To: design team
Subject: kick-off, automated slide staining system

Hospital pathology laboratories stain tissue slides by hand or in batches that all get one recipe. They want a floor-standing instrument that bakes, dewaxes and stains up to 20 slides in one run, each to its own recipe. We plan 250 a year. It is a mid-priced laboratory product: reliability comes before the last saving, but tooling must pay back at this volume.

What it must do
- Take ISO 8037 slides, loaded by hand.
- Hold each slide at its own temperature, from 37 to 75 °C, and reach 75 °C from room temperature within 3 minutes.
- Put any of 25 reagents on any slide, about 0.1 ml a dose, without carry-over.
- Rinse from four bulk fluids (water, buffers, ethanol mixtures, dewaxing oil), 4 litres of each, in containers with GL45 necks.
- Collect all the waste of a full load. No container may weigh over 12 kg when full.
- Keep the leak of any one whole container inside the instrument, and report it.

Where it stands
- Rigid parts within 600 mm wide, 800 mm deep and 1500 mm high, closed. Hoses and leads may lie outside this.
- At most 75 kg empty, so that two people can get it over a threshold. One person rolls it on a level floor.
- It must not tip on a 10 degree slope.
- 230 V from a 10 A outlet, through a detachable lead with an IEC 60320 C13 end.

Operators
- The staining area is covered during a run, and the slides stay visible. The cover opens with one hand, 30 N at most, and stays where it is let go.
- Nothing in the staining area may move by itself while the cover is open.
- Somewhere to set down a cap or small bottle, up to 3 kg, while containers are changed.
- Outer faces are wiped with 70% ethanol.

**Design reasoning**

The brief pulls two ways. Twenty slides and 25 reagents have to meet in any pairing, which wants room, and containers for 32 litres have to share a floor space 600 mm wide.

**Where everything goes**

Placed side by side, two 170 mm waste containers and a staining tub of about 405 mm already take 745 mm. So I stack: a waste cabinet on castors, a fluidics cabinet on it, and the stainer on top. Waste goes lowest because it is heaviest when full and the tub can drain down to it. One 20 litre waste container would weigh over 20 kg, so there are two of 10 litres, about 10.5 kg each, with a three-way valve that changes over when the first is full.

A full-height partition in each cabinet parts the containers in front from supply, compressor and boards behind. Containers stand in trays above a drip pan, and slots in each tray let a leak fall through to the pan and its sensor. Above the waste containers a work surface pulls out 220 mm.

**Bringing any reagent to any slide**

Twenty slide holders 30.8 mm wide need 616 mm in one row, which is too much. Two rows fit, but then nozzles and dispensers must travel in two directions. I put the slides on a carousel, 18 degrees apart, so that one motor brings each to fixed nozzles. The slides' inner ends lie at radius 103; there the holders clear each other by about 3.6 mm. The plate is 384 mm across.

For reagents, 25 tubes and valves would be the obvious way. But half a metre of 2.4 mm bore holds 2.3 ml, or 23 doses, and every shared nozzle carries over. Instead, 25 small dispensers sit in a second carousel above the slides, and one air cylinder presses whichever stands under it. At 2 bar a 16 mm bore gives at most 201 mm² x 0.2 MPa = 40 N. The dose falls about 53 mm to the slide and touches nothing on the way.

The dispenser tray lifts off for loading. It only stands on its own hub, 25 mm in radius, so 40 N at radius 125 would tip it: 4 N m against 0.3 N m from its 12 N weight. A fixed acetal post under the rim, 0.5 mm clear, takes most of that force. Four unevenly spaced legs drop into notches in the drive disc and fix the tray's angle.

Both carousels use a small stepper and a 20 to 100 tooth belt drive. A slide pitch is then 90 degrees of motor and a reagent pitch 72, both whole steps for a 1.8 degree motor. I allow for a hand leaning on the slide carousel's rim with 30 N. That is 5.8 N m into two 6001 bearings 16 mm apart, or 360 N on each, against a static rating of about 2.4 kN.

**Heat and liquid on a turning plate**

Each slide lies on a 316 stainless plate with a 10 W foil heater and sensor. Plate and glass take about 11 J/K, so 55 K needs 610 J, one minute before losses. All twenty draw 200 W, 8.3 A at 24 V, through a slip ring with two 10 A circuits. Coined grooves run past the glass edges so that bubbles can escape.

Four nozzle blocks rinse from the slide's inner end outward, each with five 0.8 mm jets angled 35 degrees down. A 0.4 l/min pump through 2.5 mm² gives 2.7 m/s. Two more blocks blow soft air from opposite sides to stir the puddle. The tub's rim stands 15.6 mm above the slides, and its floor falls 2 degrees to the drain.

Heater loads, compressor, pumps, valves and fan add up to 276 W, so I buy a 350 W supply.

**A cover that stays where it is left**

The hood is white ABS with a clear PET visor around three sides, hinged at the rear. On a plain hinge it would lift within 30 N, but it would fall when let go. Each hinge therefore has a compression spring of 6.85 N/mm, squeezed 38 mm when shut. That is 262 N on a 13 mm lever, 6.8 N m for the pair. I estimate that spring and weight differ by up to 1.7 N m over the travel, so two friction shoes of 1 N m each hold the rest. That margin is thin, and the shoes are adjustable for it.

A magnetic catch set 0.5 mm off the steel deck should pull about 15 N. A reed switch reports the hood. With it open, the slides turn only while a button is held, and five at a time come into the loading opening.

**Making 250 a year**

Cabinets, doors, chassis and covers are steel sheet, mostly 1.21 and 1.9 mm, punched or laser cut, folded and powder coated. The cabinet bodies are welded first. No press tool pays at 250, and folded flanges give the stiffness. Tapped collars save loose nuts. Drive bridges are zinc plated; the bulkhead and nozzle roof are stainless.

Hood, tub and drip pans are thermoformed, which asks for draft and round corners. Spindles, bearing housings and hinge rods are turned; manifold and nozzle blocks are milled from PEI. Only the slide stations reach 5,000 a year, so they alone get press and injection tools: a progressive die for heater plates and moulds for the PPS holders and PEI clips.

Motors, belts, bearings, slip ring, valves, pumps, compressor, supply, sensors, castors, containers and connectors are bought.

**Order of assembly**

The cabinet bodies are welded and coated, then fitted out. The fluidics cabinet goes onto studs in the waste cabinet's top. In the stainer, boards go in first, then slide drive, tub, carousel, nozzles and splash wall. The deck with its reagent drive closes them in. Fascia, side panels, rear parts and hinges follow, and the hood goes on last. Then the stainer is set on top and the tubes and leads are plugged in.

**Check against the brief**

- 20 slides, 25 reagents, any pairing: met by layout. Dose size and carry-over: to be tested.
- ISO 8037 slides: width met, 26 mm at most in a nest of 26.5 mm. For a 76 mm long slide the clip must yield 1.4 mm; its stress there has to be worked out.
- 37 to 75 °C, within 3 minutes: to be tested; one minute without losses.
- Four fluids of 4 litres, GL45: met with 4.5 litre bottles. Rinsing: to be tested, above all with dewaxing oil, which is thicker than water.
- Waste: met, 20 litres for 16. Heaviest container: met, about 10.5 kg of the 12 allowed.
- Leak of a whole container: holding it is met, reporting it is not shown. The pan under the bottles holds about 4.7 litres for a bottle's 4, and the waste pan about 11 for a container's 10. The sensor must be tried with dewaxing oil through the pan's wall, and at the waste pan across 3.6 mm of air as well. It cannot stop a leak, and at the bottle pan's depth of 45 mm the waste pan would hold only 4 litres. So it is 120 mm deep, which makes the waste cabinet 575 mm high and ends the cabinets at 1.02 m, against the slope's 1.03 m for a central mass.
- Size: met, 514 mm of 600 over the door hinges, 688 mm of 800 from rear plug to door handle, 1428 mm of 1500 high. Led straight out on the right, the tub's drain hose would loop over 200 mm beyond the side, where someone could tear it off and spill ethanol. An elbow at the side panel turns it forward and keeps it within the cabinet's width. A lug on the elbow sits in a notch in the panel, as the rubber grommet alone would let it turn.
- Mass: missed. I estimate 87.2 kg empty, mostly steel cabinet; thinner doors and covers are the first place to look. They save too little alone, so the cabinet bodies must go from 1.21 mm steel to 2 mm aluminium, with the steel castor channels and bay rails riveted in: 4.1 kg/m² less on about 3.6 m², or 15 kg, for dearer sheet and welding. That leaves some 72 kg, to be weighed. The riveted joints, the threads in softer sheet and the stiffness under full containers have to be worked out first. The model below still has the steel bodies; mass and the buyer's answer on visible slides hold up its release.
- Rolling: to be tested. With bottles and waste all full it is about 123 kg, or on average 31 kg a castor on four. If an uneven floor lifts one wheel, two opposite ones carry up to 62 kg each. Castors for 40 kg would be overloaded then, so these are rated for 80 kg.
- 10 degree slope: to be tested. With the castors swivelled inward the wheels stand 182 mm from the middle, so the centre of mass may lie up to 182 / tan 10° = 1.03 m high. The two loaded cabinets end at 1.02 m. But full containers shift the mass forward, and a single full waste container sideways, so its place must be worked out for each filling. Lighter bodies raise the centre of mass, so the machine to tilt is the one with them.
- Mains: met; a 350 W supply behind a 6.3 A fuse suits a 10 A outlet, and the inlet is a C14.
- Cover: about 20 N to open, within 30 N by estimate; force and holding at every angle to be tested.
- Slides visible during a run: missed in part. The visor shows the five in the loading opening; the deck hides the others until they come round. We have to ask the buyer whether that is enough, as windows in the deck would add only the few at the sides: the steel nozzle roof covers the rear ones.
- No movement by itself with the cover open: switch and button are there; the control is to be tested.
- Set-down surface: to be tested. 30 N at its front edge and its own weight put about 46 N on each stop screw. It is only 0.57 m above the floor, so it serves the containers, not slide loading.
- Ethanol wiping: coat, hood and visor to be tested.
- Cost: not costed. Payback of the die and moulds has to be worked out before they are ordered.
- Reliability: not shown; slip ring, belts, pumps, valves and dispensers need a life test.

design.py (build123d, millimetres) builds the pieces and their assembly, and ends with product, the parts list, where each made piece names the folder of its shop programs. Part 1 of 4:

FILE: design.py
"""Carousel slide stainer: waste cabinet, fluidics cabinet, and the stainer under its counterbalanced hood."""
import math

from build123d import *


UP, DOWN, REAR, FRONT, LEFT, RIGHT = Rot(0, 0, 0), Rot(180, 0, 0), Rot(90, 0, 0), Rot(-90, 0, 0), Rot(0, -90, 0), Rot(0, 90, 0)
ON = (Align.CENTER, Align.CENTER, Align.MIN)
UNDER = (Align.CENTER, Align.CENTER, Align.MAX)


def grid(xs, ys, zs, facing=UP):
    """Places at each x, y and z. A fastener's place is the face that its head bears on."""
    xs, ys, zs = (v if isinstance(v, (list, tuple)) else [v] for v in (xs, ys, zs))
    return [Pos(x, y, z) * facing for x in xs for y in ys for z in zs]


def on(frames, places):
    """The places, repeated in each frame."""
    frames, places = (v if isinstance(v, list) else [v] for v in (frames, places))
    return [frame * place for frame in frames for place in places]


def both(v):
    return -v, v


# Sheet gauges
T = 1.21  # cabinets and covers
GT = 1.9  # chassis and brackets
HT = 2.28  # hinges and deck
AT = 3.04  # aluminium panels and discs
PT = 4.76  # plunger bracket
COLLAR = 1.2  # height of an extruded, tapped collar

# Cabinets; heights count from each cabinet's underside
W, D, DOOR_Y = 508, 586, 610
BASE_Z, BASE_H, FLUID_H = 21, 575, 423
BASE, FLUID = Pos(0, 0, BASE_Z), Pos(0, 0, BASE_Z + BASE_H)
SIDE_X, INSIDE_X = W / 2 - T, W / 2 - 2 * T
REAR_OPEN, FRONT_OPEN, TOP_OPEN = 215, 229, 164  # half the openings between the sides' flanges
SKIRT, TOP_PLAY = 56, 0.7  # the fluidics top drops over its coated cabinet with this play a side
BASE_PANEL_W, FLUID_PANEL_W = 468, 462
SILL, TONGUE_Z, BAND_Z = 26, 347, 280
VENT_PITCH, VENT_END = 7.9, 167
CASTOR_H, WHEEL_D, TRAIL = 70, 50, 18
BASE_FLOOR = CASTOR_H + GT + T - BASE_Z
PARTITION_Y = 300
CASTOR_Y = (55, D - 55)
CASTOR_HOLES = grid(both(200), 0, 0)
CHANNELS = grid(0, CASTOR_Y, CASTOR_H - BASE_Z)
CASTORS = on(CHANNELS, CASTOR_HOLES)
WHEEL = Pos(0, TRAIL, WHEEL_D / 2 - CASTOR_H) * RIGHT
BASE_PANEL_SCREWS = grid(both(224), 0, (12, 134, 256, 378, 499), REAR)
BASE_RAIL_SCREWS = grid((-204, 0, 204), 0, 506, REAR)
BASE_FLOOR_SCREWS = grid(both(101), 0, 12, REAR)
FLUID_PANEL_SCREWS = grid(both(222), 0, (45, 185), REAR)
FLUID_RAIL_SCREWS = grid((-208, 0, 208), 0, TONGUE_Z - 13, REAR)
FLUID_FLOOR_SCREWS = grid(0, 0, 45, REAR)
TONGUE_SCREWS = on(Pos(0, 0, 21), FLUID_RAIL_SCREWS)
COVER_SCREWS = grid(both(232), D - 25, FLUID_H)
TOOLING_HOLES = {side: grid(side * 180, (60, D - 60), 0) for side in both(1)}  # in each side's top flange
STACK_STUDS = grid(both(110), (60, 250), -T)
DRAIN_X, DRAIN_Y = 232, 420  # where the drain hose goes down
INLET, INLET_CUT = Pos(165, 0, BASE_H - 31) * REAR, (56, 28)
PORTS = [Pos(-175, 0, BASE_H - 28) * REAR, Pos(-98, 0, BASE_H - 28) * REAR]
EARTH = Pos(200, PARTITION_Y - T, 225) * REAR  # the coat is masked here, and under the screws that bond panels and doors
SUPPLY, SUPPLY_HOLES = Pos(40, PARTITION_Y - T, 225) * REAR, grid(both(75), both(25), -T, DOWN)
COMPRESSOR, COMPRESSOR_HOLES = Pos(80, 160, T), grid(both(70), both(50), 0)
RECEIVER, RECEIVER_HOLES = Pos(-120, 160, T), grid(0, both(40), 0)
REGULATORS = grid((-110, 0), PARTITION_Y - T, 365, FRONT)  # 0.3 bar for the mixing jets, 2 bar for the plunger

# Inside the mains switch: a sprung plunger in the rocker's stem snaps over the ridge of the contact blade
ROCKER, ROCKER_TILT = Pos(2, 0, 0), 9
TOGGLE = ROCKER * Rot(ROCKER_TILT, 0, 0) * DOWN  # from the pivot along the stem, switched off
TOGGLE_W, TOGGLE_L, TOGGLE_SEAT = 5, 13, 2
TOGGLE_D, TOGGLE_WIRE, TOGGLE_RATE, TOGGLE_FREE, TOGGLE_FITTED = 3, 0.35, 0.8, 10.5, 7.5
NOSE, NOSE_L = TOGGLE * Pos(0, 0, TOGGLE_SEAT + TOGGLE_FITTED), 4  # the plunger's back, and its length to the centre of its round nose
BLADE_L, BLADE_W, BLADE_T, BLADE_SLOPE = 9, 7, 0.5, 35
RIDGE = ((TOGGLE_SEAT + TOGGLE_FITTED + NOSE_L) * math.cos(math.radians(ROCKER_TILT + BLADE_SLOPE)) + TOGGLE_D / 2) / math.cos(math.radians(BLADE_SLOPE))
BLADE_FOOT = RIDGE + BLADE_L / 2 * math.tan(math.radians(BLADE_SLOPE)) + BLADE_T

# Doors, work surface and containers
KNUCKLE, LEAF, PIANO_L = 3.4, 1.2, 200
DOOR_PIN = Pos(-SIDE_X - KNUCKLE, D + 1, 175)
JAMB_SCREWS, DOOR_SCREWS = (grid(KNUCKLE - LEAF, y, (-80, 0, 80), LEFT) for y in both(12))
CATCH = Pos(240, D - T, 240) * FRONT
DOOR_HANDLE = Pos(205, DOOR_Y, 270) * FRONT * Rot(0, 0, 90)
HANDLE_PITCH = 96
SHELF_W, SHELF_Z, SHELF_H, SHELF_TRAVEL, RUNNER_Y = 400, BASE_H - 30, 18, 220, 380
SHELF_SCREWS = [Pos(s * SHELF_W / 2, RUNNER_Y - SHELF_TRAVEL / 2, SHELF_Z + 10) * way for s, way in ((1, RIGHT), (-1, LEFT))]
ROOF_Y, ROOF_Z = 175, SHELF_Z - 4 - BASE_FLOOR  # the base's partition runs back under the work surface and up behind it
SKIRT_HOLES = grid(both(PORTS[0].position.X), D, SHELF_Z - 8, FRONT)  # tooling holes behind the work surface's lip, in line with port and inlet
SHELF_CATCH = Pos(0, ROOF_Y, ROOF_Z + 14) * FRONT
BOTTLE, CAN = (102, 250, 200), (170, 250, 280)
NECK_Y, NECK_H, SENSOR_H = 80, 26, 10
BAY_Y, BAY_Z, CAN_Z = PARTITION_Y + SENSOR_H + BOTTLE[1] / 2, 60, 135  # the waste bays hang higher, over a deeper pan
BOTTLE_X, CAN_X = (-165, -55, 55, 165), both(92)
BASE_WALL, FLUID_WALL = BASE * Pos(0, 0, BASE_FLOOR), FLUID * Pos(0, 0, T)
BOTTLE_BAYS, CAN_BAYS = on(FLUID_WALL, grid(BOTTLE_X, BAY_Y, BAY_Z)), on(BASE_WALL, grid(CAN_X, BAY_Y, CAN_Z))
CAPS = on(BOTTLE_BAYS, Pos(0, NECK_Y, T + BOTTLE[2] + NECK_H)) + on(CAN_BAYS, Pos(0, NECK_Y, T + CAN[2] + NECK_H))
CAP_PORTS, CAP_ELBOW = grid(both(9), 0, 0), Pos(0, 0, 15) * REAR
LOW_SENSORS, HIGH_SENSORS = grid(BOTTLE_X, PARTITION_Y, BAY_Z + 50, FRONT), grid(CAN_X, PARTITION_Y, CAN_Z + 245, FRONT)
BAY_RAILS = [BASE_WALL * Pos(0, D - 36, CAN_Z), FLUID_WALL * Pos(0, D - 36, BAY_Z)]
PAN_D, PAN_RIM, PAN_WALL, PAN_DRAFT = 282, 9, 2.2, 2  # drip pans slide in under the bays; their walls lean little, to stay near the leak sensors
BOTTLE_PAN, WASTE_PAN = (448, 45), (394, 120)  # width and height: each holds a whole container's liquid
PAN, LEAK_SENSOR = Pos(0, PARTITION_Y + 1 + PAN_D / 2, 0), Pos(0, PARTITION_Y, 16) * FRONT

# Pumps and waste valve: the bottles are vented, and each has its own pump
PUMPS, PUMP_PORTS, FLANGE_SCREWS = grid(BOTTLE_X, PARTITION_Y, 300, FRONT), grid(0, both(7), 24), grid(both(22), 0, 2)
PUMP_GROMMETS, WASTE_GROMMETS = on(PUMPS, Pos(0, -55, 0)), grid((-98, 150), PARTITION_Y, ROOF_Z - 22, FRONT)
WASTE_VALVE, WASTE_PORTS = Pos(200, PARTITION_Y, ROOF_Z - 22) * FRONT, grid(-15, 0, (44, 60), LEFT) + grid(0, 0, 70)

# Bulkhead
BULKHEAD_Y, BULKHEAD_X, BULKHEAD_H = 10, (-208, -13), 140
BULKHEAD_STUDS = grid((-160, -70), 28, 0)
BULKHEAD_SOCKETS = grid(-181, BULKHEAD_Y, (93, 50), REAR)
SENSOR_SOCKET = Pos(-147, BULKHEAD_Y, 74) * REAR
PLUGGED = grid((-117, -94, -50), BULKHEAD_Y, (73, 49), REAR) + grid(-147, BULKHEAD_Y, 49, REAR)
COUPLINGS = PLUGGED + grid(-27, BULKHEAD_Y, (73, 49), REAR) + grid((-73, -50, -27), BULKHEAD_Y, 110, REAR)  # the exhaust and test ports have no tubes behind them
BASE_SOCKET = Pos(-134, 0, BASE_H - 30) * REAR
SOCKET_SCREWS, DIN_SCREWS, SERIAL_SCREWS = grid(both(13), both(13), 2), grid(both(11.5), 0, 1), grid(0, both(12.5), 1)

# Stainer; sizes count from the middle of the chassis' lower rear edge
SW, SD, SH = 412, 570, 303
FOOT_H, RISER_H = 17, 14
STAINER = Pos(0, 15, BASE_Z + BASE_H + FLUID_H + FOOT_H + RISER_H)
TOWER, DECK, CY = 140, 128, 345  # depth of the tower, height of the deck, the carousels' axis
FEET = grid(both(180), 75, 0, DOWN) + grid(0, 18, 0, DOWN) + grid(both(180), 490, 0, DOWN)
STAINER_SOCKET, SERIAL, GROMMET = Pos(-181, 0, 25) * REAR, Pos(6, 0, 28) * REAR, Pos(-13, 0, 77) * REAR
WALL_HOLES = grid((-192, -55), 0, 291, REAR) + grid(-192, 0, 91, REAR) + grid((-153, -56), 0, 17, REAR)
FAN, FAN_SCREWS = Pos(0, 0, 173) * REAR, grid(both(41.25), both(41.25), 25)
BOX_D, FAN_BOX, VALVE_BOX = 45 + T, (-60, 60, 110, 229), (17, 205, 0, 181)  # left, right, bottom, top
BOX_SCREWS = [Pos(x, -BOX_D, z) * REAR for x, z in ((-52, 202), (52, 202), (-52, 141), (197, 173), (197, 8), (25, 8))]
PANEL_X = SW / 2 + AT
CHASSIS_EARS, DECK_EARS, FASCIA_EARS = ((100, 18), (500, 18), (13, 160), (13, 265)), ((200, 119), (540, 119)), ((129, 170), (129, 280))
BOARD_T, BOARD_POST = 1.6, 10
CONTROLLER, CONTROLLER_SIZE, CONTROLLER_HOLES = Pos(-128, GT + BOARD_POST, 208.5) * FRONT, (132, 159), grid(both(61), (-74.5, 0, 74.5), BOARD_T)
DRIVER, DRIVER_SIZE, DRIVER_HOLES = Pos(-122, GT + BOARD_POST, 84) * FRONT, (156, 78), grid((-73, 0, 73), both(34), BOARD_T)
CONTROLLER_PLUGS = {"power": (-44, 70), "heaters": (-19, 70), "valves": (0, 72), "slide motor": (22, 72), "serial": (42, 72), "reagent motor": (58, 40),
                    "slide home": (58, 18), "reagent home": (58, -18), "hood": (58, -36), "reader": (58, -55), "index": (30, -72), "levels": (0, -72)}
DRIVER_PLUGS = {"bus": (-36, -32), **{k: (x, 32) for k, x in enumerate((-56, -42, -28, -14, 14, 28, 42))}}
PUMP_BOARD, PUMP_SIZE, PUMP_HOLES = Pos(130, PARTITION_Y - T - BOARD_POST, 200) * REAR, (124, 78), grid(both(57), both(34), BOARD_T)
PUMP_PLUGS = {"bus": (-36, -31), "air": (10, -32), "waste pan": (25, -32), "bottle pan": (42, -32), "compressor": (-43, 31), **{k: (x, 32) for k, x in enumerate((-26, -12, 14, 28, 42))}}
HEATER_PLUGS = {"bus": (-16, 0), **{k: (17, 14.25 - 9.5 * k) for k in range(4)}}
BOARD_SCREWS = on(CONTROLLER, CONTROLLER_HOLES) + on(DRIVER, DRIVER_HOLES)
WALL_SCREWS = on(BOARD_SCREWS, Pos(0, 0, -BOARD_T - BOARD_POST - GT) * DOWN)

# Valves, tub and nozzles
MANIFOLD, MANIFOLD_SIZE = Pos(115, -12, 55), (140, 24, 32)
VALVE_X, VALVE_Y, CAVITY, PORT_DEPTH = [20 * k - 50 for k in range(6)], 3, 16, 7
VALVES = grid(VALVE_X, VALVE_Y, MANIFOLD_SIZE[2])
INLETS, OUTLETS = grid(VALVE_X, VALVE_Y, 0, DOWN), grid(VALVE_X, -MANIFOLD_SIZE[1] / 2, 19.5, REAR)
MANIFOLD_SCREWS = grid(both(63), -MANIFOLD_SIZE[1] / 2, 12, REAR)
ELBOW = Pos(0, 0, 6) * RIGHT  # an elbow barb's spout
TUBE_CLAMP = Pos(22, 0, 62) * REAR  # takes the pull of the umbilical
TUB_WALL, TUB_SIZE, TUB_POST = 2.6, 405, 110  # the wall is drawn from 4 mm sheet
TUB_RIM, TUB_LIP, TUB_FLOOR = GT + TUB_POST, 72, 32  # heights of the underside: the rim stands above the slides, the inner lip under the carousel's leads
TUB_R, TUB_OPEN, TUB_FALL, SUMP = (104, 195.5), 97, 2, 3  # the floor falls to a sump at the drain
AXIS = Pos(0, CY, 0)
TUB_SCREWS = [Pos(x, y, TUB_RIM + TUB_WALL) for y in both(180) for x in both(180)]
DRAIN = Pos(100, -143, TUB_FLOOR)
DRAIN_EXIT = Pos(SW / 2, CY + DRAIN.position.Y, 19) * RIGHT
DRAIN_OUTLET, OUTLET_BARB = DRAIN_EXIT * Rot(0, 0, -3), Pos(0, 0, DRAIN_X - SW / 2) * FRONT  # an elbow turns the hose forward, with a slight fall
NOZZLE_Z, NOZZLE_W, NOZZLE_H, JET_D, JET_ANGLE = TUB_RIM + TUB_WALL, 24, 10, 0.8, 35
RINSES = [Rot(0, 0, 270 + a) * Pos(96, 0, 0) for a in (-54, -36, -18, 18)]  # each sweeps a slide from its inner end outward
MIXERS = [Rot(0, 0, 270 + 54) * Pos(130, 0, 0) * Rot(0, 0, a) * Pos(-22, 12, 0) for a in both(90)]  # soft air from both sides, offset, turns the puddle
NOZZLES = RINSES + MIXERS
NOZZLE_SCREWS, NOZZLE_PORT, GALLERY = grid(-7.5, both(8), T), Pos(-3, 0, 0), Pos(0, -NOZZLE_W / 2, -5.5) * REAR
JETS = on(grid(0, (-6, -3, 0, 3, 6), GALLERY.position.Z, Rot(0, 90 + JET_ANGLE, 0)), Pos(0, 0, 5))
LABEL_WINDOW = Pos(0, -168, 0)
SPLASH_Y = 122
SPLASH_SCREWS, DECK_SCREWS = grid(both(110), SPLASH_Y + 10, 0, DOWN), grid(both(80), TOWER + 12, DECK)
SPLASH_GROMMETS = [Pos(0, SPLASH_Y, 101) * REAR, Pos(-70, SPLASH_Y, 27) * REAR]

# Belt drives: x points from the carousel's axis to its motor
SLIDE_DRIVE, REAGENT_DRIVE = Pos(0, CY, GT) * Rot(0, 0, 270), Pos(0, CY, DECK) * Rot(0, 0, 225)
SLIDE_C, REAGENT_C = 59.5, 188.3  # centres for belts of 250 and 500
PINION_TEETH, PULLEY_TEETH, PULLEY_H, PULLEY_GAP = 20, 100, 16, 6
BRIDGE_H, HOUSING_H, FLANGE_H, SLIP_H = 26, 24, 6, 24
BORE, SEAT, RACE = 12, 28, 8  # bearing 6001
JOURNAL, NECK, SLIP, END_PLAY = BORE + 0.007, 15, 0.02, 0.4  # k6: only the inner rings are pressed; pulleys and slip ring slide on
PULLEY_Z = PULLEY_GAP - HT
MOTOR_SCREWS = grid(both(15.5), both(15.5), GT)
HOUSING_SCREWS = [Rot(0, 0, a) * Pos(23, 0, 0) * DOWN for a in (60, 180, 300)]
ANCHOR = Pos(0, 23, HOUSING_H)
SPINDLE_SCREWS = [Rot(0, 0, a) * Pos(14, 0, 0) for a in (0, 110, 220)]  # uneven, so that disc and carousel fit one way only
BRIDGE_SCREWS, MOUNT_SCREWS = grid(both(70), both(53), -GT, DOWN), grid(both(16), both(38), GT)
HOME_R, DISC_HOME_R = 90, 75
MOTORS = [SLIDE_DRIVE * Pos(SLIDE_C, 0, BRIDGE_H) * DOWN, REAGENT_DRIVE * Pos(REAGENT_C, 0, BRIDGE_H) * DOWN]
HOUSINGS = [SLIDE_DRIVE * Pos(0, 0, BRIDGE_H), REAGENT_DRIVE * Pos(0, 0, -HT) * DOWN]

# Slide carousel
SLIDES, SLIDE, SLIDE_R, SLIDE_GAP = 20, (75, 25, 1), 103, 26.5  # the smallest ISO 8037 slide; the nest takes up to 76.2 x 26
CAROUSEL, CAROUSEL_R, CAROUSEL_T = Pos(0, CY, GT + BRIDGE_H + HOUSING_H + SLIP_H + FLANGE_H) * Rot(0, 0, 90), 192, 4.76
STATIONS = [Rot(0, 0, 360 * k / SLIDES) * Pos(SLIDE_R, 0, CAROUSEL_T) for k in range(SLIDES)]
HOLDER, HOLDER_X, HOLDER_WALL, TAB = (55, 30.8, 10), 30.5, 2, (16, 26)
SPINE, SPINE_W, LIP = (-2.8, 74), 14, 15  # the spine carries end stop and label end; the stop leans over the slide
PLATE, PLATE_WINGS, FOIL = (52, 25), (36, 30), (42, 18, 1.5)
GROOVES, GROOVE_L = [3 * k - 15 for k in range(11)], 28
SLIDE_Z = HOLDER[2] + T
CLIP_T, CLIP_W, CLIP_H, PRELOAD, BARB = 1.2, 11, 22, 0.4, 0.8
STATION_SCREWS = grid(85, both(9), HOLDER_WALL + CLIP_T)
LEAD_HOLES = on(STATIONS, Pos(12, 0, 0))
HEATER_SIZE, HEATER_HOLES, HEATER_POST = (42, 44), grid(0, both(18), BOARD_T), 5
HEATER_ANGLES = [72 * k + 27 for k in range(5)]
HEATER_BOARDS = [Rot(0, 0, a) * Pos(53, 0, -HEATER_POST) * DOWN for a in HEATER_ANGLES]
FLAG = Rot(0, 0, 180 / SLIDES) * Pos(HOME_R, 0, 0) * DOWN
DISH_R, DISH_RIM, DISH_H = 98, 12, 5
DISH_LINE = [(0, 0), (50, 0), (DISH_R - DISH_RIM, DISH_H), (DISH_R, DISH_H)]  # inside: radius, depth
DISH_SCREWS = [Rot(0, 0, 72 * k - 9) * Pos(DISH_R - 5.5, 0, 0) for k in range(5)]
HARNESS_SLOT, HARNESS_PLUG = Pos(-26, 0, 0), Pos(0, 30, CAROUSEL_T)

# Reagent carousel and plunger
REAGENTS, REAGENT_R, TRAY_R, TRAY_H, DOSE, STROKE = 25, 125, 142, 42, 4, 30
DISC = Pos(0, CY, DECK + PULLEY_Z + PULLEY_H + FLANGE_H) * Rot(0, 0, 270)
TRAY = DISC * Pos(0, 0, AT + TRAY_H)
TRAY_SCREWS = [Rot(0, 0, a) * Pos(20, 0, AT) for a in (60, 180, 300)]
HEAD_ROOM = (8.5, 5)  # the hub's pockets for the disc's screw heads
DISC_R, LEG_D, LEG_L = 99, 9.5, 52  # the disc leaves the slides free; the legs reach below the spouts
LEGS = [Rot(0, 0, a) * Pos(DISC_R - 6, 0, 0) for a in (45, 125, 225, 315)]  # uneven, so that the tray drops into its notches one way only
DISPENSERS = [Rot(0, 0, 360 * k / REAGENTS) * Pos(REAGENT_R, 0, AT) for k in range(REAGENTS)]
DISPENSER_H, TIP_H, ROD_OUT = 38, 10, 3.5
SPARE_STROKE, TRAY_LIFT = 2.5, 17  # the dose ends on the dispenser's own stop
BARREL_L, SPOUT_L = 45, 5
ANVIL, ANVIL_H = Pos(0, CY - TRAY_R + 1, DECK), TRAY.position.Z - DECK - 0.5  # just under the tray's rim, it takes the plunger's force
CYLINDER = Pos(0, CY - REAGENT_R, TRAY.position.Z + AT + DISPENSER_H + STROKE - SPARE_STROKE - DOSE + TIP_H + ROD_OUT)
CYLINDER_SCREWS, CYLINDER_PORT = [Pos(s, s, -PT) * DOWN for s in both(10)], Pos(14.5, 0, STROKE + 14) * RIGHT
BRACKET_SCREWS, FOOT_SCREWS = (grid(both(18), TOWER + PT, z, FRONT) for z in (250, DECK + 11))  # the lower pair goes on into the deck's flange
READER, READER_SCREWS = CYLINDER * Pos(0, -36, 0), grid(both(17), 0, -PT, DOWN)  # it looks down on a slide's label and a dispenser's flag
INDEX_BUTTON = Pos(150, TOWER, 250) * FRONT  # while it is held, the slides turn with the hood open
BUTTON_BACK, BUTTON_TRAVEL, BUTTON_STEM, BUTTON_SHOULDER = -0.5, 2.5, 4, -11
RETURN_D, RETURN_WIRE, RETURN_RATE, RETURN_FREE, RETURN_FITTED = 6, 0.5, 0.83, 11, 8.5  # the button's return spring
RETURN_SEAT = BUTTON_BACK - RETURN_FITTED
FASCIA_GROMMETS = [Pos(-130, TOWER, 175) * FRONT, Pos(45, TOWER, 250) * FRONT]
HOOD_SWITCH = Pos(188, 100, SH)

# Hood and hinges
HOOD_W, HOOD_D, HOOD_H, HOOD_WALL, CROWN_R = 426, 574, 72, 3, 3000
DRAFT = 2  # the hood's walls lean
GASKET, FOAM_T, VISOR_T, FRAME_T, OPENING = 3, 4, 3, 6.35, 60
HINGES = grid(both(128), 0, 0)
HINGE_W, HINGE_BODY, HINGE_D, HINGE_Z, SEAT_Z, WINDOW = 114, 72, 52, 199, 217, 42
PIVOT_Y, PIVOT_Z, PIVOT_D, PIN_D = 38, 316, 8, 6
EAR_X = HINGE_BODY / 2 - HT
LID_X, HEAD_X = EAR_X - 1.3, 17.5
LEAN = Pos(0, -PIVOT_Y, PIVOT_Z) * Rot(-DRAFT, 0, 0)
PUSH = Pos(0, 13.7, -18.5)  # where the spring pushes, from the pivot
LID_BACK, SHOE_W = 12, 20
SHOE_T, SHOE_STUD = 2 * (LID_BACK - HT), Pos(0, HT - LID_BACK, 9) * FRONT  # each shoe brakes its pivot shaft with 1 N m
DISC_SPRINGS, DISC_SPRING_H = 4, 0.45  # fitted height, at 210 N
STRUT = Pos((LEAN * PUSH).position)
ROD_D = 7.94  # bright bar
PLATE_DROP, ROD_L, ROD_THREAD, STEM = 27, 100, 25, 20
SPRING_SEAT = Pos(0, STRUT.position.Y, SEAT_Z + HT + 2)
SPRING_D, SPRING_WIRE, SPRING_COILS, SPRING_FREE = 28, 3, 7.5, 87
SPRING_L = STRUT.position.Z - PLATE_DROP - SPRING_SEAT.position.Z
HINGE_SCREWS, LID_SCREWS = grid(both(50), -HT, (216, 284), REAR), grid(both(48), PIVOT_Y - HT, (2.5, 16.5), REAR)
PIVOT_SCREWS = [Pos(s * HINGE_BODY / 2, -PIVOT_Y, PIVOT_Z) * way for s, way in ((-1, LEFT), (1, RIGHT))]
SERVICE_PIN = Pos(0, -37, 209)
HOOD = Pos(0, (PIVOT_Y - (PIVOT_Z - SH - GASKET) * math.sin(math.radians(DRAFT))) / math.cos(math.radians(DRAFT)) - PIVOT_Y, SH + GASKET)
HOOD_SCREWS = grid(0.2 - HOOD_W / 2, (165, 275), 316, LEFT) + grid(HOOD_W / 2 - 0.2, (165, 275), 316, RIGHT)
HOOD_HANDLE = Pos(0, SD - 1, DECK + 35) * FRONT
HOOD_CATCH = Pos(0, HOOD_HANDLE.position.Y - VISOR_T, DECK + 0.5) * REAR  # set on its slots this far off the steel deck, it pulls half its rating, 15 N
CATCH_L, CATCH_W, CATCH_H, CATCH_BLOCK, CATCH_EAR, CATCH_X = 32, 13, 13, 15, 3, both(12)
CATCH_MAGNET, POLE_T, POLE_OUT = (11, 10.8, 9), 1.5, 0.8
CATCH_SCREWS = grid(CATCH_X, 8, -VISOR_T, DOWN)


# Features, added to the piece that is being built

def prism(axis, points, start, end, radii=()):
    """An outline drawn along x (y, z), y (x, z) or z (x, y); radii: pairs of corner and radius."""
    plane = {"x": Plane.YZ.offset(start), "y": Plane.XZ.offset(-end), "z": Plane.XY.offset(start)}[axis]
    with BuildPart() as body:
        with BuildSketch(plane) as outline:
            Polygon(*points, align=None)
            for corner, radius in radii:
                fillet(outline.vertices().sort_by_distance((*corner, 0))[0], radius)
        extrude(amount=end - start, dir=plane.z_dir)
    return body.part


def fold(axis, points, t, start, end, radius=None):
    """Sheet folded square along one face's line; the metal lies to the left of the line."""
    line, radius = [Vector(p) for p in points], radius or t
    left = [Vector(), *((b - a).normalized().rotate(Axis.Z, 90) * t for a, b in zip(line, line[1:])), Vector()]
    other = [p + a + b for p, a, b in zip(line, left, left[1:])]
    radii = []
    for k in range(1, len(line) - 1):
        outer, inner = (line[k], other[k]) if left[k].cross(left[k + 1]).Z > 0 else (other[k], line[k])
        radii += [((outer.X, outer.Y), radius + t), ((inner.X, inner.Y), radius)]
    add(prism(axis, [(p.X, p.Y) for p in line + other[::-1]], start, end, radii))


def block(xs, ys, zs, mode=Mode.ADD):
    with Locations((sum(xs) / 2, sum(ys) / 2, sum(zs) / 2)):
        Box(*(abs(b - a) for a, b in (xs, ys, zs)), mode=mode)


def notch(xs, ys, zs):
    block(xs, ys, zs, Mode.SUBTRACT)


def holes(places, d, depth=6):
    with Locations(places):
        Cylinder(d / 2, 2 * depth, mode=Mode.SUBTRACT)


def pad(length, width, radius, z0, z1):
    with BuildPart() as body:
        with BuildSketch(Plane.XY.offset(z0)):
            if 2 * radius < min(length, width):
                RectangleRounded(length, width, radius)
            else:
                SlotOverall(max(length, width), min(length, width), rotation=90 * (width > length))
        extrude(amount=z1 - z0)
    return body.part


def windows(places, length, width, radius, depth=3):
    cutter = pad(length, width, radius, -depth, depth)
    with Locations(places):
        add(cutter, mode=Mode.SUBTRACT)


def collars(places, m, grip, t):
    """Extruded and tapped holes in a sheet that lies grip under the screws' heads."""
    with Locations(on(places, Pos(0, 0, -grip))):
        Cylinder((m + t) / 2, t + COLLAR, align=UNDER)
        Cylinder(m / 2, t + COLLAR, align=UNDER, mode=Mode.SUBTRACT)


def lathe(*outline):
    """A body of revolution about z from its outline (diameter, z)."""
    with BuildPart() as body:
        with BuildSketch(Plane.XZ):
            Polygon(*[(d / 2, z) for d, z in outline], align=None)
        revolve()
    return body.part


def stepped(z, *steps, bore=0):
    """A round body from z upward in steps of (diameter, length)."""
    outline = [(bore, z)]
    for d, length in steps:
        outline += [(d, z), (d, z + length)]
        z += length
    return lathe(*outline, (bore, z))


PITCH = {3: 0.5, 4: 0.7, 5: 0.8, 8: 1.25, 10: 1.5}


def tapped(places, m, length, drilled=None):
    """Blind threads, each with its tap drill's run-out and point."""
    core, drilled = round(m - PITCH[m], 1), drilled or length + 3 * PITCH[m]
    cutter = lathe((0, 0), (m, 0), (m, -length), (core, -length), (core, -drilled), (0, -drilled - 0.3 * core))
    with Locations(places):
        add(cutter, mode=Mode.SUBTRACT)


def hexagon(flats, z0, z1, mode=Mode.ADD):
    r = flats / math.sqrt(3)
    add(prism("z", [(r * math.cos(k * math.pi / 3), r * math.sin(k * math.pi / 3)) for k in range(6)], z0, z1), mode=mode)


def ears(points, sides=(-1, 1)):
    """The places of the screws that hold the stainer's side panels."""
    return [Pos(s * PANEL_X, y, z) * (LEFT if s < 0 else RIGHT) for s in sides for y, z in points]


def handle_screws(handle, t):
    return on(handle, grid(both(HANDLE_PITCH / 2), 0, -t, DOWN))


# Cabinets

def cabinet_side(height, screws, side):
    with BuildPart() as piece:
        fold("z", [(REAR_OPEN, T), (SIDE_X, T), (SIDE_X, D - T), (FRONT_OPEN, D - T)], T, 0, height - 3 * T)
        fold("y", [(SIDE_X, height - 20), (SIDE_X, height - T), (TOP_OPEN, height - T)], T, 3 * T, D - 3 * T)
        if side < 0:
            mirror(about=Plane.YZ, mode=Mode.REPLACE)
            collars(on(DOOR_PIN, JAMB_SCREWS), 4, LEAF, T)
        else:
            collars(CATCH, 4, 0, T)
            holes(Pos(DRAIN_X, DRAIN_Y, height), 26)
        collars([p for p in screws if p.position.X * side > 0], 4, T, T)
        holes(on(Pos(0, 0, height), TOOLING_HOLES[side]), 5.5)
    return piece.part


def make_base_left():
    return cabinet_side(BASE_H, BASE_PANEL_SCREWS, -1)


def make_base_right():
    return cabinet_side(BASE_H, BASE_PANEL_SCREWS, 1)


def make_fluidics_left():
    return cabinet_side(FLUID_H, FLUID_PANEL_SCREWS + COVER_SCREWS, -1)


def make_fluidics_right():
    return cabinet_side(FLUID_H, FLUID_PANEL_SCREWS + COVER_SCREWS, 1)


def cabinet_top(height, play=0):
    low, half, front = height - SKIRT, W / 2 + play, D + 2 * play
    fold("x", [(front, low), (front, height), (0, height), (0, low)], T, *both(half - 2 * T))
    fold("y", [(half, low), (half, height), (-half, height), (-half, low)], T, 2 * T, front - 2 * T)


def socket_holes(places, t):
    holes(places, 23)
    collars(on(places, SOCKET_SCREWS), 3, 2, t)


def make_base_top():
    with BuildPart() as piece:
        cabinet_top(BASE_H)
        holes(Pos(DRAIN_X, DRAIN_Y, BASE_H), 26)
        holes(PORTS[0], 31)
        holes(PORTS[1], 16)  # for the waste tube
        socket_holes(BASE_SOCKET, T)
        windows(INLET, *INLET_CUT, 1)
        windows(Pos(0, D, SHELF_Z + SHELF_H / 2) * FRONT, SHELF_W + 4, SHELF_H + 2, 0.5)
        holes(SKIRT_HOLES, 5.5)
        holes(on(Pos(0, 0, BASE_H), STACK_STUDS), 4)
    return piece.part


def make_fluidics_top():
    with BuildPart() as piece:
        cabinet_top(FLUID_H, TOP_PLAY)
        block(both(FLUID_PANEL_W / 2), (0, T), (TONGUE_Z, FLUID_H - SKIRT))
        windows(on(TONGUE_SCREWS, Pos(0, 2, 0)), 4.5, 9, 2.25)
        holes(COVER_SCREWS, 5.5)
        holes(Pos(DRAIN_X, DRAIN_Y, FLUID_H), 16)
    return piece.part


def make_base_floor():
    with BuildPart() as piece:
        fold("x", [(D - T, 36), (D - T, BASE_FLOOR), (T, BASE_FLOOR), (T, 0)], T, *both(REAR_OPEN - 0.5))  # short in front, to reach the brakes
        fold("y", [(INSIDE_X, 20), (INSIDE_X, BASE_FLOOR), (-INSIDE_X, BASE_FLOOR), (-INSIDE_X, 20)], T, 5, D - 5)
        holes(CASTORS, 11)
        collars(BASE_FLOOR_SCREWS, 4, T, T)
    return piece.part


def make_castor_channel():
    with BuildPart() as piece:
        fold("x", [(49, -16), (49, GT), (-49, GT), (-49, -16)], GT, *both(INSIDE_X - 4))
        holes(CASTOR_HOLES, 11)
    return piece.part


def make_fluidics_floor():
    with BuildPart() as piece:
        fold("x", [(T, SKIRT), (T, 0), (D - 5, 0)], T, *both(REAR_OPEN))
        notch((-W, BULKHEAD_X[1]), (0, 5), (SILL, SKIRT))
        fold("y", [(-INSIDE_X, SILL), (-INSIDE_X, 0), (INSIDE_X, 0), (INSIDE_X, SILL)], T, 5, D - 5)
        collars(FLUID_FLOOR_SCREWS, 4, T, T)
        holes(STACK_STUDS, 5.5)
        holes(BULKHEAD_STUDS + on(COMPRESSOR, COMPRESSOR_HOLES) + on(RECEIVER, RECEIVER_HOLES), 4)
        holes(Pos(DRAIN_X, DRAIN_Y, 0), 16)
    return piece.part


def rear_rail(screws, low, high):
    with BuildPart() as piece:
        fold("x", [(T, high), (T, low), (16, low)], T, *both(REAR_OPEN))
        collars(screws, 4, T, T)
    return piece.part


def make_base_rail():
    return rear_rail(BASE_RAIL_SCREWS, 493, 527)


def make_fluidics_rail():
    return rear_rail(FLUID_RAIL_SCREWS + TONGUE_SCREWS, TONGUE_Z - 26, TONGUE_Z + 20)


def make_side_band():
    with BuildPart() as piece:
        edge = FLUID_PANEL_W / 2 + 1
        fold("z", [(edge, -D / 2), (W / 2, -D / 2), (W / 2, D / 2), (edge, D / 2)], T, BAND_Z, FLUID_H - SKIRT - 1)
    return piece.part


def make_base_panel():
    with BuildPart() as piece:
        block(both(BASE_PANEL_W / 2), (0, T), (0, BASE_H - SKIRT - 1))
        windows(grid([83.5 * k for k in range(-2, 3)], 0, [326 + 8 * k for k in range(20)], REAR), 63, 3, 1.5)
        holes(BASE_PANEL_SCREWS + BASE_RAIL_SCREWS + BASE_FLOOR_SCREWS, 5.5)
    return piece.part


def make_fluidics_panel():
    with BuildPart() as piece:
        block(both(FLUID_PANEL_W / 2), (0, T), (SILL, TONGUE_Z - 1))
        notch(BULKHEAD_X, (0, T), (0, BULKHEAD_H))
        for count, rows in ((40, (284, 246)), (21, (157, 119, 81))):
            windows(grid([VENT_END - VENT_PITCH * k for k in range(count)], 0, rows, REAR), 3.5, 24, 1.75)
        windows([Pos(62, 0, 188) * REAR, Pos(74, 0, 185) * REAR], 4.5, 9, 2.25)
        holes(FLUID_PANEL_SCREWS + FLUID_RAIL_SCREWS + FLUID_FLOOR_SCREWS, 5.5)
    return piece.part


def partition(sensors, *line):  # shuts the electrical side off from the wet bays, from floor to top
    back = PARTITION_Y - 20
    fold("x", [(back, 0), (PARTITION_Y, 0), *line], T, *both(INSIDE_X - 2 * T))
    fold("z", [(INSIDE_X, back), (INSIDE_X, PARTITION_Y), (-INSIDE_X, PARTITION_Y), (-INSIDE_X, back)], T, 30, line[0][1] - 5)
    collars(sensors + [LEAK_SENSOR], 8, 0, T)


def make_base_partition():
    with BuildPart() as piece:
        partition(HIGH_SENSORS, (PARTITION_Y, ROOF_Z), (ROOF_Y, ROOF_Z), (ROOF_Y, BASE_H - BASE_FLOOR - 3))
        collars(SHELF_CATCH, 4, 0, T)
        collars(on(WASTE_VALVE, FLANGE_SCREWS), 4, 2, T)
        holes(WASTE_GROMMETS, 16)
        holes(on(SUPPLY, SUPPLY_HOLES), 4.5)
        holes(EARTH, 4)
    return piece.part


def make_fluidics_partition():
    with BuildPart() as piece:
        partition(LOW_SENSORS, (PARTITION_Y, FLUID_H - T - 3))
        holes(PUMPS, 28)
        collars(on(PUMPS, FLANGE_SCREWS), 4, 2, T)
        holes(PUMP_GROMMETS, 16)
        holes(on(PUMP_BOARD, PUMP_HOLES), 3.4, 2 * BOARD_POST)
        holes(REGULATORS, 20.5)
    return piece.part


def bay(size):  # hangs between partition and rail; its walls slope down at the mouth as a lead-in
    half, end, back = size[0] / 2 + 3, size[1] / 2, PARTITION_Y - BAY_Y
    with BuildPart() as piece:
        fold("y", [(-half, 30), (-half, 0), (half, 0), (half, 30)], T, back + 2 * T, end + 10)
        fold("x", [(back, 20), (back, 0), (0, 0)], T, *both(half - 2 * T))
        add(prism("x", [(end - 8, 30), (end + 10, 12), (end + 10, 30)], *both(half)), mode=Mode.SUBTRACT)
        windows(grid(0, (-110, -15, 80), 0), 80, 8, 4)  # a leak falls through into the pan
    return piece.part


def make_bottle_bay():
    return bay(BOTTLE)


def make_waste_bay():
    return bay(CAN)


def make_bay_rail():
    with BuildPart() as piece:
        fold("x", [(15, -12), (15, 0), (-15, 0), (-15, -12)], GT, *both(INSIDE_X))
    return piece.part


def pan_form(width, height, inset=0):
    """The room above a pan's underside, less inset all round."""
    step = inset * math.tan(math.radians(45 - PAN_DRAFT / 2))
    with BuildPart() as form:
        with BuildSketch(Plane.XY.offset(height - PAN_WALL + inset)):
            RectangleRounded(width - 2 * (PAN_RIM + step), PAN_D - 2 * (PAN_RIM + step), 20 - step)
        extrude(amount=PAN_WALL - height, taper=PAN_DRAFT)
        add(pad(width + 40, PAN_D + 40, 1, height - PAN_WALL + inset, height + 10))
        floor, rim = form.faces().filter_by(Plane.XY).sort_by(Axis.Z)[:2]
        fillet(floor.edges(), 8 - inset)
        fillet(rim.inner_wires()[0].edges(), 3 + inset)
    return form.part


def pan(width, height):
    with BuildPart() as piece:
        Box(width, PAN_D, height + 1, align=ON)
        add(pan_form(width, height), mode=Mode.INTERSECT)
        add(pan_form(width, height, PAN_WALL), mode=Mode.SUBTRACT)
    return piece.part


def make_bottle_pan():
    return pan(*BOTTLE_PAN)


def make_waste_pan():
    return pan(*WASTE_PAN)


def door(height):
    top = height - SKIRT - 2
    with BuildPart() as piece:
        fold("z", [(SIDE_X, D + 2), (SIDE_X, DOOR_Y), (-SIDE_X, DOOR_Y), (-SIDE_X, D + 2)], T, 2 + 2 * T, top - 2 * T)
        fold("x", [(D + 2, 2), (DOOR_Y, 2), (DOOR_Y, top), (D + 2, top)], T, *both(SIDE_X - 2 * T))
        collars(on(DOOR_PIN, DOOR_SCREWS), 4, LEAF, T)
        holes(handle_screws(DOOR_HANDLE, T), 4.5)
    return piece.part


def make_base_door():
    return door(BASE_H)


def make_fluidics_door():
    return door(FLUID_H)


def make_runner():
    x, top = SHELF_W / 2 + 1, BASE_H - 2 * T - SHELF_Z
    with BuildPart() as piece:
        fold("y", [(x + 18, top), (x, top), (x, 0), (x - 16, 0)], T, *both(200))
        windows(Pos(x, 0, 10) * RIGHT, 8, SHELF_TRAVEL + 7.1, 4)
    return piece.part


def make_work_surface():
    half, back = SHELF_W / 2, ROOF_Y + DOOR_Y - D
    with BuildPart() as piece:
        fold("y", [(-half, SHELF_Z + SHELF_H), (-half, SHELF_Z), (half, SHELF_Z), (half, SHELF_Z + SHELF_H)], T, back + 2 * T, DOOR_Y - 5)
        fold("x", [(back, SHELF_Z + SHELF_H), (back, SHELF_Z), (D, SHELF_Z)], T, *both(half - 2 * T))  # a magnet holds it in by this flange
        fold("x", [(DOOR_Y, SHELF_Z - 12), (DOOR_Y, SHELF_Z + T), (D, SHELF_Z + T)], T, *both(half - 4))
        collars(SHELF_SCREWS, 4, 0, T)
    return piece.part


def make_bulkhead():
    with BuildPart() as piece:
        fold("x", [(BULKHEAD_Y, BULKHEAD_H + 8), (BULKHEAD_Y, T), (38, T)], GT, BULKHEAD_X[0] - 5, BULKHEAD_X[1] + 5)
        socket_holes(BULKHEAD_SOCKETS, GT)
        holes(COUPLINGS, 10.5)
        holes(SENSOR_SOCKET, 15)
        holes(on(SENSOR_SOCKET, DIN_SCREWS), 3)
        holes(BULKHEAD_STUDS, 4.5)
    return piece.part


# Stainer body

def make_chassis():
    half = SW / 2
    with BuildPart() as piece:
        fold("x", [(22, SH), (0, SH), (0, 0), (SD, 0), (SD, DECK - HT)], GT, *both(half - 2 * GT))
        fold("y", [(-half, 34), (-half, 0), (half, 0), (half, 34)], GT, 2 * GT, SD - 2 * GT)
        fold("z", [(-half, 22), (-half, 0), (half, 0), (half, 22)], GT, 36, SH - 2 * GT)
        holes(FAN, 88)
        holes(GROMMET, 38)
        holes(WALL_HOLES + WALL_SCREWS, 3.4)
        socket_holes(STAINER_SOCKET, GT)
        windows(SERIAL, 11, 19.5, 1)  # DE-9
        holes(on(SERIAL, SERIAL_SCREWS), 3)
        collars(on(HINGES, HINGE_SCREWS), 5, HT, GT)
        collars(on(FAN, FAN_SCREWS), 4, 25, GT)
        holes(on(BOX_SCREWS, Pos(0, 0, -BOX_D)) + [TUBE_CLAMP], 4, GT)
        collars(on(MANIFOLD, MANIFOLD_SCREWS), 4, MANIFOLD_SIZE[1], GT)
        collars(ears(CHASSIS_EARS), 4, AT, GT)
        collars(FEET, 5, 0, GT)
        holes(on(SLIDE_DRIVE, BRIDGE_SCREWS) + on(AXIS * Pos(0, 0, -TUB_RIM), TUB_SCREWS) + SPLASH_SCREWS, 4.5)
        holes(DRAIN_EXIT, 16)
        windows(grid([10 * k for k in range(-12, 13)], SD, 35, FRONT), 3.5, 24, 1.75)  # air inlet
    return piece.part


def side_panel():
    add(prism("x", [(0, 0), (SD, 0), (SD, DECK), (TOWER, DECK), (TOWER, SH), (0, SH)], *both(AT / 2), [((SD, 0), 4), ((TOWER, DECK), 2)]))
    holes([Pos(0, y, z) * RIGHT for y, z in CHASSIS_EARS + DECK_EARS + FASCIA_EARS], 5)


def make_left_panel():
    with BuildPart() as piece:
        side_panel()
    return piece.part


def make_right_panel():
    with BuildPart() as piece:
        side_panel()
        holes(Pos(-SW / 2, 0, 0) * DRAIN_EXIT, 23)
        windows(Pos(-SW / 2, 0, 0) * DRAIN_OUTLET * Pos(-10, 0, 0), 10, 6, 0.5)  # for the drain outlet's lug
    return piece.part


def make_rear_cover():
    (left, neck, chin, top), (throat, right, bottom, shoulder), y, b = FAN_BOX, VALVE_BOX, -BOX_D, 2 * T
    with BuildPart() as piece:
        block((left + b, neck - b), (y, y + T), (chin + b, top - b))
        block((throat + b, right - b), (y, y + T), (bottom + b, shoulder - b))
        fold("x", [(-1, top), (y, top), (y, top - 10)], T, left + b, neck - b)
        fold("y", [(neck, shoulder + 1), (neck, top), (neck - 10, top)], T, y + b + 1, -1)
        fold("x", [(-1, shoulder), (y, shoulder), (y, shoulder - 10)], T, neck, right - b)
        fold("z", [(right - 10, y), (right, y), (right, -1)], T, bottom + b, shoulder - b)
        fold("x", [(y, bottom + 10), (y, bottom), (-1, bottom)], T, throat + b, right - b)
        fold("z", [(throat, -1), (throat, y), (throat + 10, y)], T, bottom + b, 50)  # the tubes pass above this wall
        fold("x", [(y, chin + 10), (y, chin), (-1, chin)], T, left + b, throat)
        fold("z", [(left, -1), (left, y), (left + 10, y)], T, chin + b, top - b)
        mesh = [Pos(3.8 * i, 3.8 * j, BOX_D) for i in range(-11, 12) for j in range(-11, 12) if (i + j) % 2 == 0 and math.hypot(i, j) < 11.1]
        holes(on(FAN, mesh), 4)
        holes(BOX_SCREWS, 4.5)
    return piece.part


def make_deck():
    half = SW / 2
    with BuildPart() as piece:
        fold("y", [(half, DECK - 22), (half, DECK), (-half, DECK), (-half, DECK - 22)], HT, TOWER + 4, SD - 3)
        fold("x", [(TOWER - T - HT, DECK + 18), (TOWER - T - HT, DECK - HT), (SD, DECK - HT)], HT, *both(half - 6))
        with BuildSketch(Pos(0, CY, DECK)) as opening:  # five slides lie open for loading
            Circle(200)
            Circle(DISC_R - 2, mode=Mode.SUBTRACT)
            Polygon((0, 0), (230, 205), (-230, 205), align=None, mode=Mode.INTERSECT)
            fillet(opening.vertices(), 8)
        extrude(amount=-HT, mode=Mode.SUBTRACT)
        windows(Pos(0, CY, DECK) * LABEL_WINDOW, 28, 24, 3)
        holes(Pos(0, CY - REAGENT_R, DECK), 16)
        holes(REAGENT_DRIVE, SEAT + 1)
        holes(on(HOUSINGS[1], HOUSING_SCREWS) + DECK_SCREWS + [ANVIL], 4.5)
        holes(REAGENT_DRIVE * Pos(-DISC_HOME_R, 0, 0), 8.4)
        holes(on(REAGENT_DRIVE * Pos(REAGENT_C, 0, 0), MOUNT_SCREWS) + ears(DECK_EARS) + FOOT_SCREWS, 4, 10)
    return piece.part


def make_splash_wall():  # stands between tub and boards, and carries the deck's rear edge
    with BuildPart() as piece:
        fold("x", [(TOWER + 20, DECK - HT), (SPLASH_Y, DECK - HT), (SPLASH_Y, GT), (TOWER, GT)], T, *both(SW / 2 - 5))
        collars(SPLASH_SCREWS, 4, GT, T)
        collars(DECK_SCREWS, 4, HT, T)
        holes(SPLASH_GROMMETS, 32)
        windows(grid([10 * k for k in range(-4, 19)], SPLASH_Y, 22, REAR), 3.5, 24, 1.75)  # cooling air passes under the tub
    return piece.part


def make_fascia():
    half = SW / 2
    with BuildPart() as piece:
        fold("x", [(TOWER, DECK + 3), (TOWER, SH), (23, SH)], T, *both(half - 2 * T))
        fold("z", [(half, TOWER - 22), (half, TOWER), (-half, TOWER), (-half, TOWER - 22)], T, DECK + 3, SH - 2 * T)
        collars(ears(FASCIA_EARS), 4, AT, T)
        collars(BRACKET_SCREWS, 4, PT, T)
        holes(FOOT_SCREWS, 5, 10)
        holes(INDEX_BUTTON, 16.2)
        holes(FASCIA_GROMMETS, 16)
        holes(HOOD_SWITCH, 8.4)
    return piece.part


def make_foot_riser():
    return lathe((5.3, 0), (14.5, 0), (15.5, 0.5), (15.5, RISER_H - 0.5), (14.5, RISER_H), (5.3, RISER_H))


def board(size, places):
    with BuildPart() as piece:
        Box(*size, BOARD_T, align=ON)
        holes(places, 3.4)
    return piece.part


def make_controller_board():
    return board(CONTROLLER_SIZE, CONTROLLER_HOLES)


def make_valve_board():
    return board(DRIVER_SIZE, DRIVER_HOLES)


def make_pump_board():
    return board(PUMP_SIZE, PUMP_HOLES)


def make_heater_board():  # one for each four heaters
    return board(HEATER_SIZE, HEATER_HOLES)


# Fluid path

def tub_form(inset=0):
    """The room above the tub's underside, less inset all round."""
    inner, outer, lip, rim, edge = TUB_R[0] + inset, TUB_R[1] - inset, TUB_LIP + inset, TUB_RIM + inset, 0.8 * TUB_SIZE
    downhill = Rot(0, 0, math.degrees(math.atan2(DRAIN.position.Y, DRAIN.position.X)))
    with BuildPart() as form:
        with BuildSketch(Plane.XZ) as section:
            Polygon((0, lip), (inner - 3, lip), (inner, TUB_FLOOR), (outer, TUB_FLOOR), (outer + 3, rim), (edge, rim), (edge, TUB_RIM + 10), (0, TUB_RIM + 10), align=None)
            fillet([v for v in section.vertices() if 0 < v.X < edge and v.Y > TUB_FLOOR], 3 + inset)
        revolve()
        with Locations(DRAIN * Pos(0, 0, SUMP + inset) * downhill * Rot(0, TUB_FALL, 0)):
            Box(2 * TUB_SIZE, 2 * TUB_SIZE, 40, align=UNDER, mode=Mode.SUBTRACT)
        fillet(form.faces().filter_by(GeomType.PLANE).sort_by(Axis.Z)[0].edges(), 5 - inset)
        with Locations(DRAIN * Pos(0, 0, inset)):
            Cone(11 - 0.4 * inset, 16 - 0.4 * inset, 5, align=ON)
    return form.part


def make_tub():
    with BuildPart() as piece:
        Box(TUB_SIZE, TUB_SIZE, TUB_RIM + TUB_WALL + 1, align=ON)
        add(tub_form(), mode=Mode.INTERSECT)
        add(tub_form(TUB_WALL), mode=Mode.SUBTRACT)
        holes(Pos(0, 0, TUB_LIP), 2 * TUB_OPEN)
        holes(TUB_SCREWS[0], 4.5)
        holes(TUB_SCREWS[1:], 6)  # room for the plastic to grow
        holes(DRAIN, 12.2)
    return piece.part


def make_nozzle_bracket():  # lies on the tub's rim as a roof over the jets, and carries their tubes
    with BuildPart() as piece:
        with BuildSketch() as plan:
            with Locations((0, -TUB_SIZE / 2)):
                Rectangle(TUB_SIZE, 172, align=(Align.CENTER, Align.MIN))
            Circle(80, mode=Mode.SUBTRACT)
            fillet(plan.vertices(), 5)
        extrude(amount=T)
        windows(LABEL_WINDOW, 28, 24, 3)
        holes(Pos(0, -REAGENT_R, 0), 16)
        holes(on(Pos(0, 0, -TUB_RIM), TUB_SCREWS[:2]), 4.5)
        holes(on(NOZZLES, NOZZLE_SCREWS), 3.4)
        holes(on(NOZZLES, NOZZLE_PORT), 10)
    return piece.part

def make_nozzle_block():  # its leaning face stands square to the jets
    nose = 3 + 8 * math.tan(math.radians(JET_ANGLE))
    with BuildPart() as piece:
        add(prism("y", [(-12, 0), (-12, -NOZZLE_H), (3, -NOZZLE_H), (nose, 8 - NOZZLE_H), (nose, 0)], *both(NOZZLE_W / 2)))
        tapped(NOZZLE_PORT, 5, 6.2, 7.5)
        tapped(GALLERY, 4, 5.2, NOZZLE_W - 3)
        holes(JETS, JET_D, 5)
        holes(NOZZLE_SCREWS, 3, NOZZLE_H + T)
    return piece.part


def make_manifold():
    with BuildPart() as piece:
        Box(*MANIFOLD_SIZE, align=ON)
        holes(VALVES, 10, 9)  # M10 x 1
        holes(VALVES, 9, CAVITY)
        tapped(INLETS, 5, PORT_DEPTH, 17)
        tapped(OUTLETS, 5, PORT_DEPTH, 13)
        holes(MANIFOLD_SCREWS, 5, MANIFOLD_SIZE[1])
    return piece.part


# Drives and carousels

def motor_bridge(half, start, end, centre):
    fold("x", [(-half - 20, 0), (-half, 0), (-half, BRIDGE_H - GT), (half, BRIDGE_H - GT), (half, 0), (half + 20, 0)], GT, start, end)
    windows(Pos(centre, 0, BRIDGE_H), 26.5, 22.5, 11.25)  # slotted, to tension the belt
    windows(on(Pos(centre, 0, BRIDGE_H - GT), MOTOR_SCREWS), 7.4, 3.4, 1.7)


def make_drive_bridge():
    with BuildPart() as piece:
        motor_bridge(40, -102, 90, SLIDE_C)
        holes(Pos(0, 0, BRIDGE_H), 24)
        holes(on(Pos(0, 0, BRIDGE_H), HOUSING_SCREWS), 4.5)
        holes(Pos(-HOME_R, 0, BRIDGE_H), 8.4)
        collars(BRIDGE_SCREWS, 4, GT, GT)
    return piece.part


def make_motor_mount():
    with BuildPart() as piece:
        motor_bridge(25, -28, 28, 0)
        windows(MOUNT_SCREWS, 8.5, 4.5, 2.25)  # the belt is tensioned from above
    return piece.part


def make_bearing_housing():
    h, seat = HOUSING_H, SEAT + SLIP  # the outer rings slide in up to the web, with retaining compound
    with BuildPart() as piece:
        add(lathe((seat + 1, 0), (55, 0), (56, 0.5), (56, h - 0.5), (55, h), (seat + 1, h), (seat, h - 0.5), (seat, h - RACE), (24, h - RACE), (24, RACE), (seat, RACE), (seat, 0.5)))
        tapped(HOUSING_SCREWS + [ANCHOR], 4, 10)
    return piece.part


def spindle(boss, neck, tail):
    """From the top down: centring boss, flange, neck, journal, circlip groove and tail."""
    shoulder, end = -FLANGE_H - neck, BORE - SLIP
    groove = shoulder - HOUSING_H - END_PLAY - 1
    with BuildPart() as piece:
        add(lathe((0, boss), (BORE - 2.1, boss), (BORE - 0.1, boss - 1), (BORE - 0.1, 0), (36, 0), (37, -0.5), (37, 0.5 - FLANGE_H), (36, -FLANGE_H), (NECK - SLIP, -FLANGE_H), (NECK - SLIP, shoulder),
                  (JOURNAL, shoulder), (JOURNAL, groove), (end, groove), (end, groove - tail + 0.5), (BORE - 1, groove - tail), (0, groove - tail)))
        add(stepped(groove, (13, 1.1), bore=11.5), mode=Mode.SUBTRACT)  # DIN 471
        holes(SPINDLE_SCREWS, 4, FLANGE_H)
    return piece.part


def make_slide_spindle():
    return spindle(4, SLIP_H, BRIDGE_H - 4.5)


def make_reagent_spindle():
    return spindle(9, PULLEY_H + PULLEY_GAP, 1.6)


def make_slide_carousel():
    with BuildPart() as piece:
        Cylinder(CAROUSEL_R, CAROUSEL_T, align=ON)
        holes(UP, BORE)
        holes(SPINDLE_SCREWS, 4.5)
        holes(LEAD_HOLES, 10)
        for x, length, width in ((19, 22, 4), (55, 40, 8)):  # runoff
            windows(on(Rot(0, 0, 180 / SLIDES), on(STATIONS, Pos(x, 0, -2))), length, width, width / 2)
        holes(on(STATIONS, Pos(1.2, 0, 0)), 3.6)  # drains each end stop's window
        windows(HARNESS_SLOT, 12, 22, 6, 6)
        holes(on(STATIONS, STATION_SCREWS) + on(HEATER_BOARDS, HEATER_HOLES) + DISH_SCREWS, 3, 12)
        holes(FLAG, 4)
    return piece.part


def make_centre_dish():  # upside down, it seals the carousel's middle over boards and slip ring
    with BuildPart() as piece:
        add(lathe(*[(2 * r, z - T) for r, z in DISH_LINE], *[(2 * r, z) for r, z in DISH_LINE[::-1]]))
        holes(on(DOWN, DISH_SCREWS), 3.4)
    return piece.part


def make_dish_gasket():  # closed-cell nitrile, squeezed by a quarter
    with BuildPart() as piece:
        add(stepped(0, (2 * DISH_R, FOAM_T), bore=2 * (DISH_R - DISH_RIM + 1)))
        holes(DISH_SCREWS, 3.4)
    return piece.part
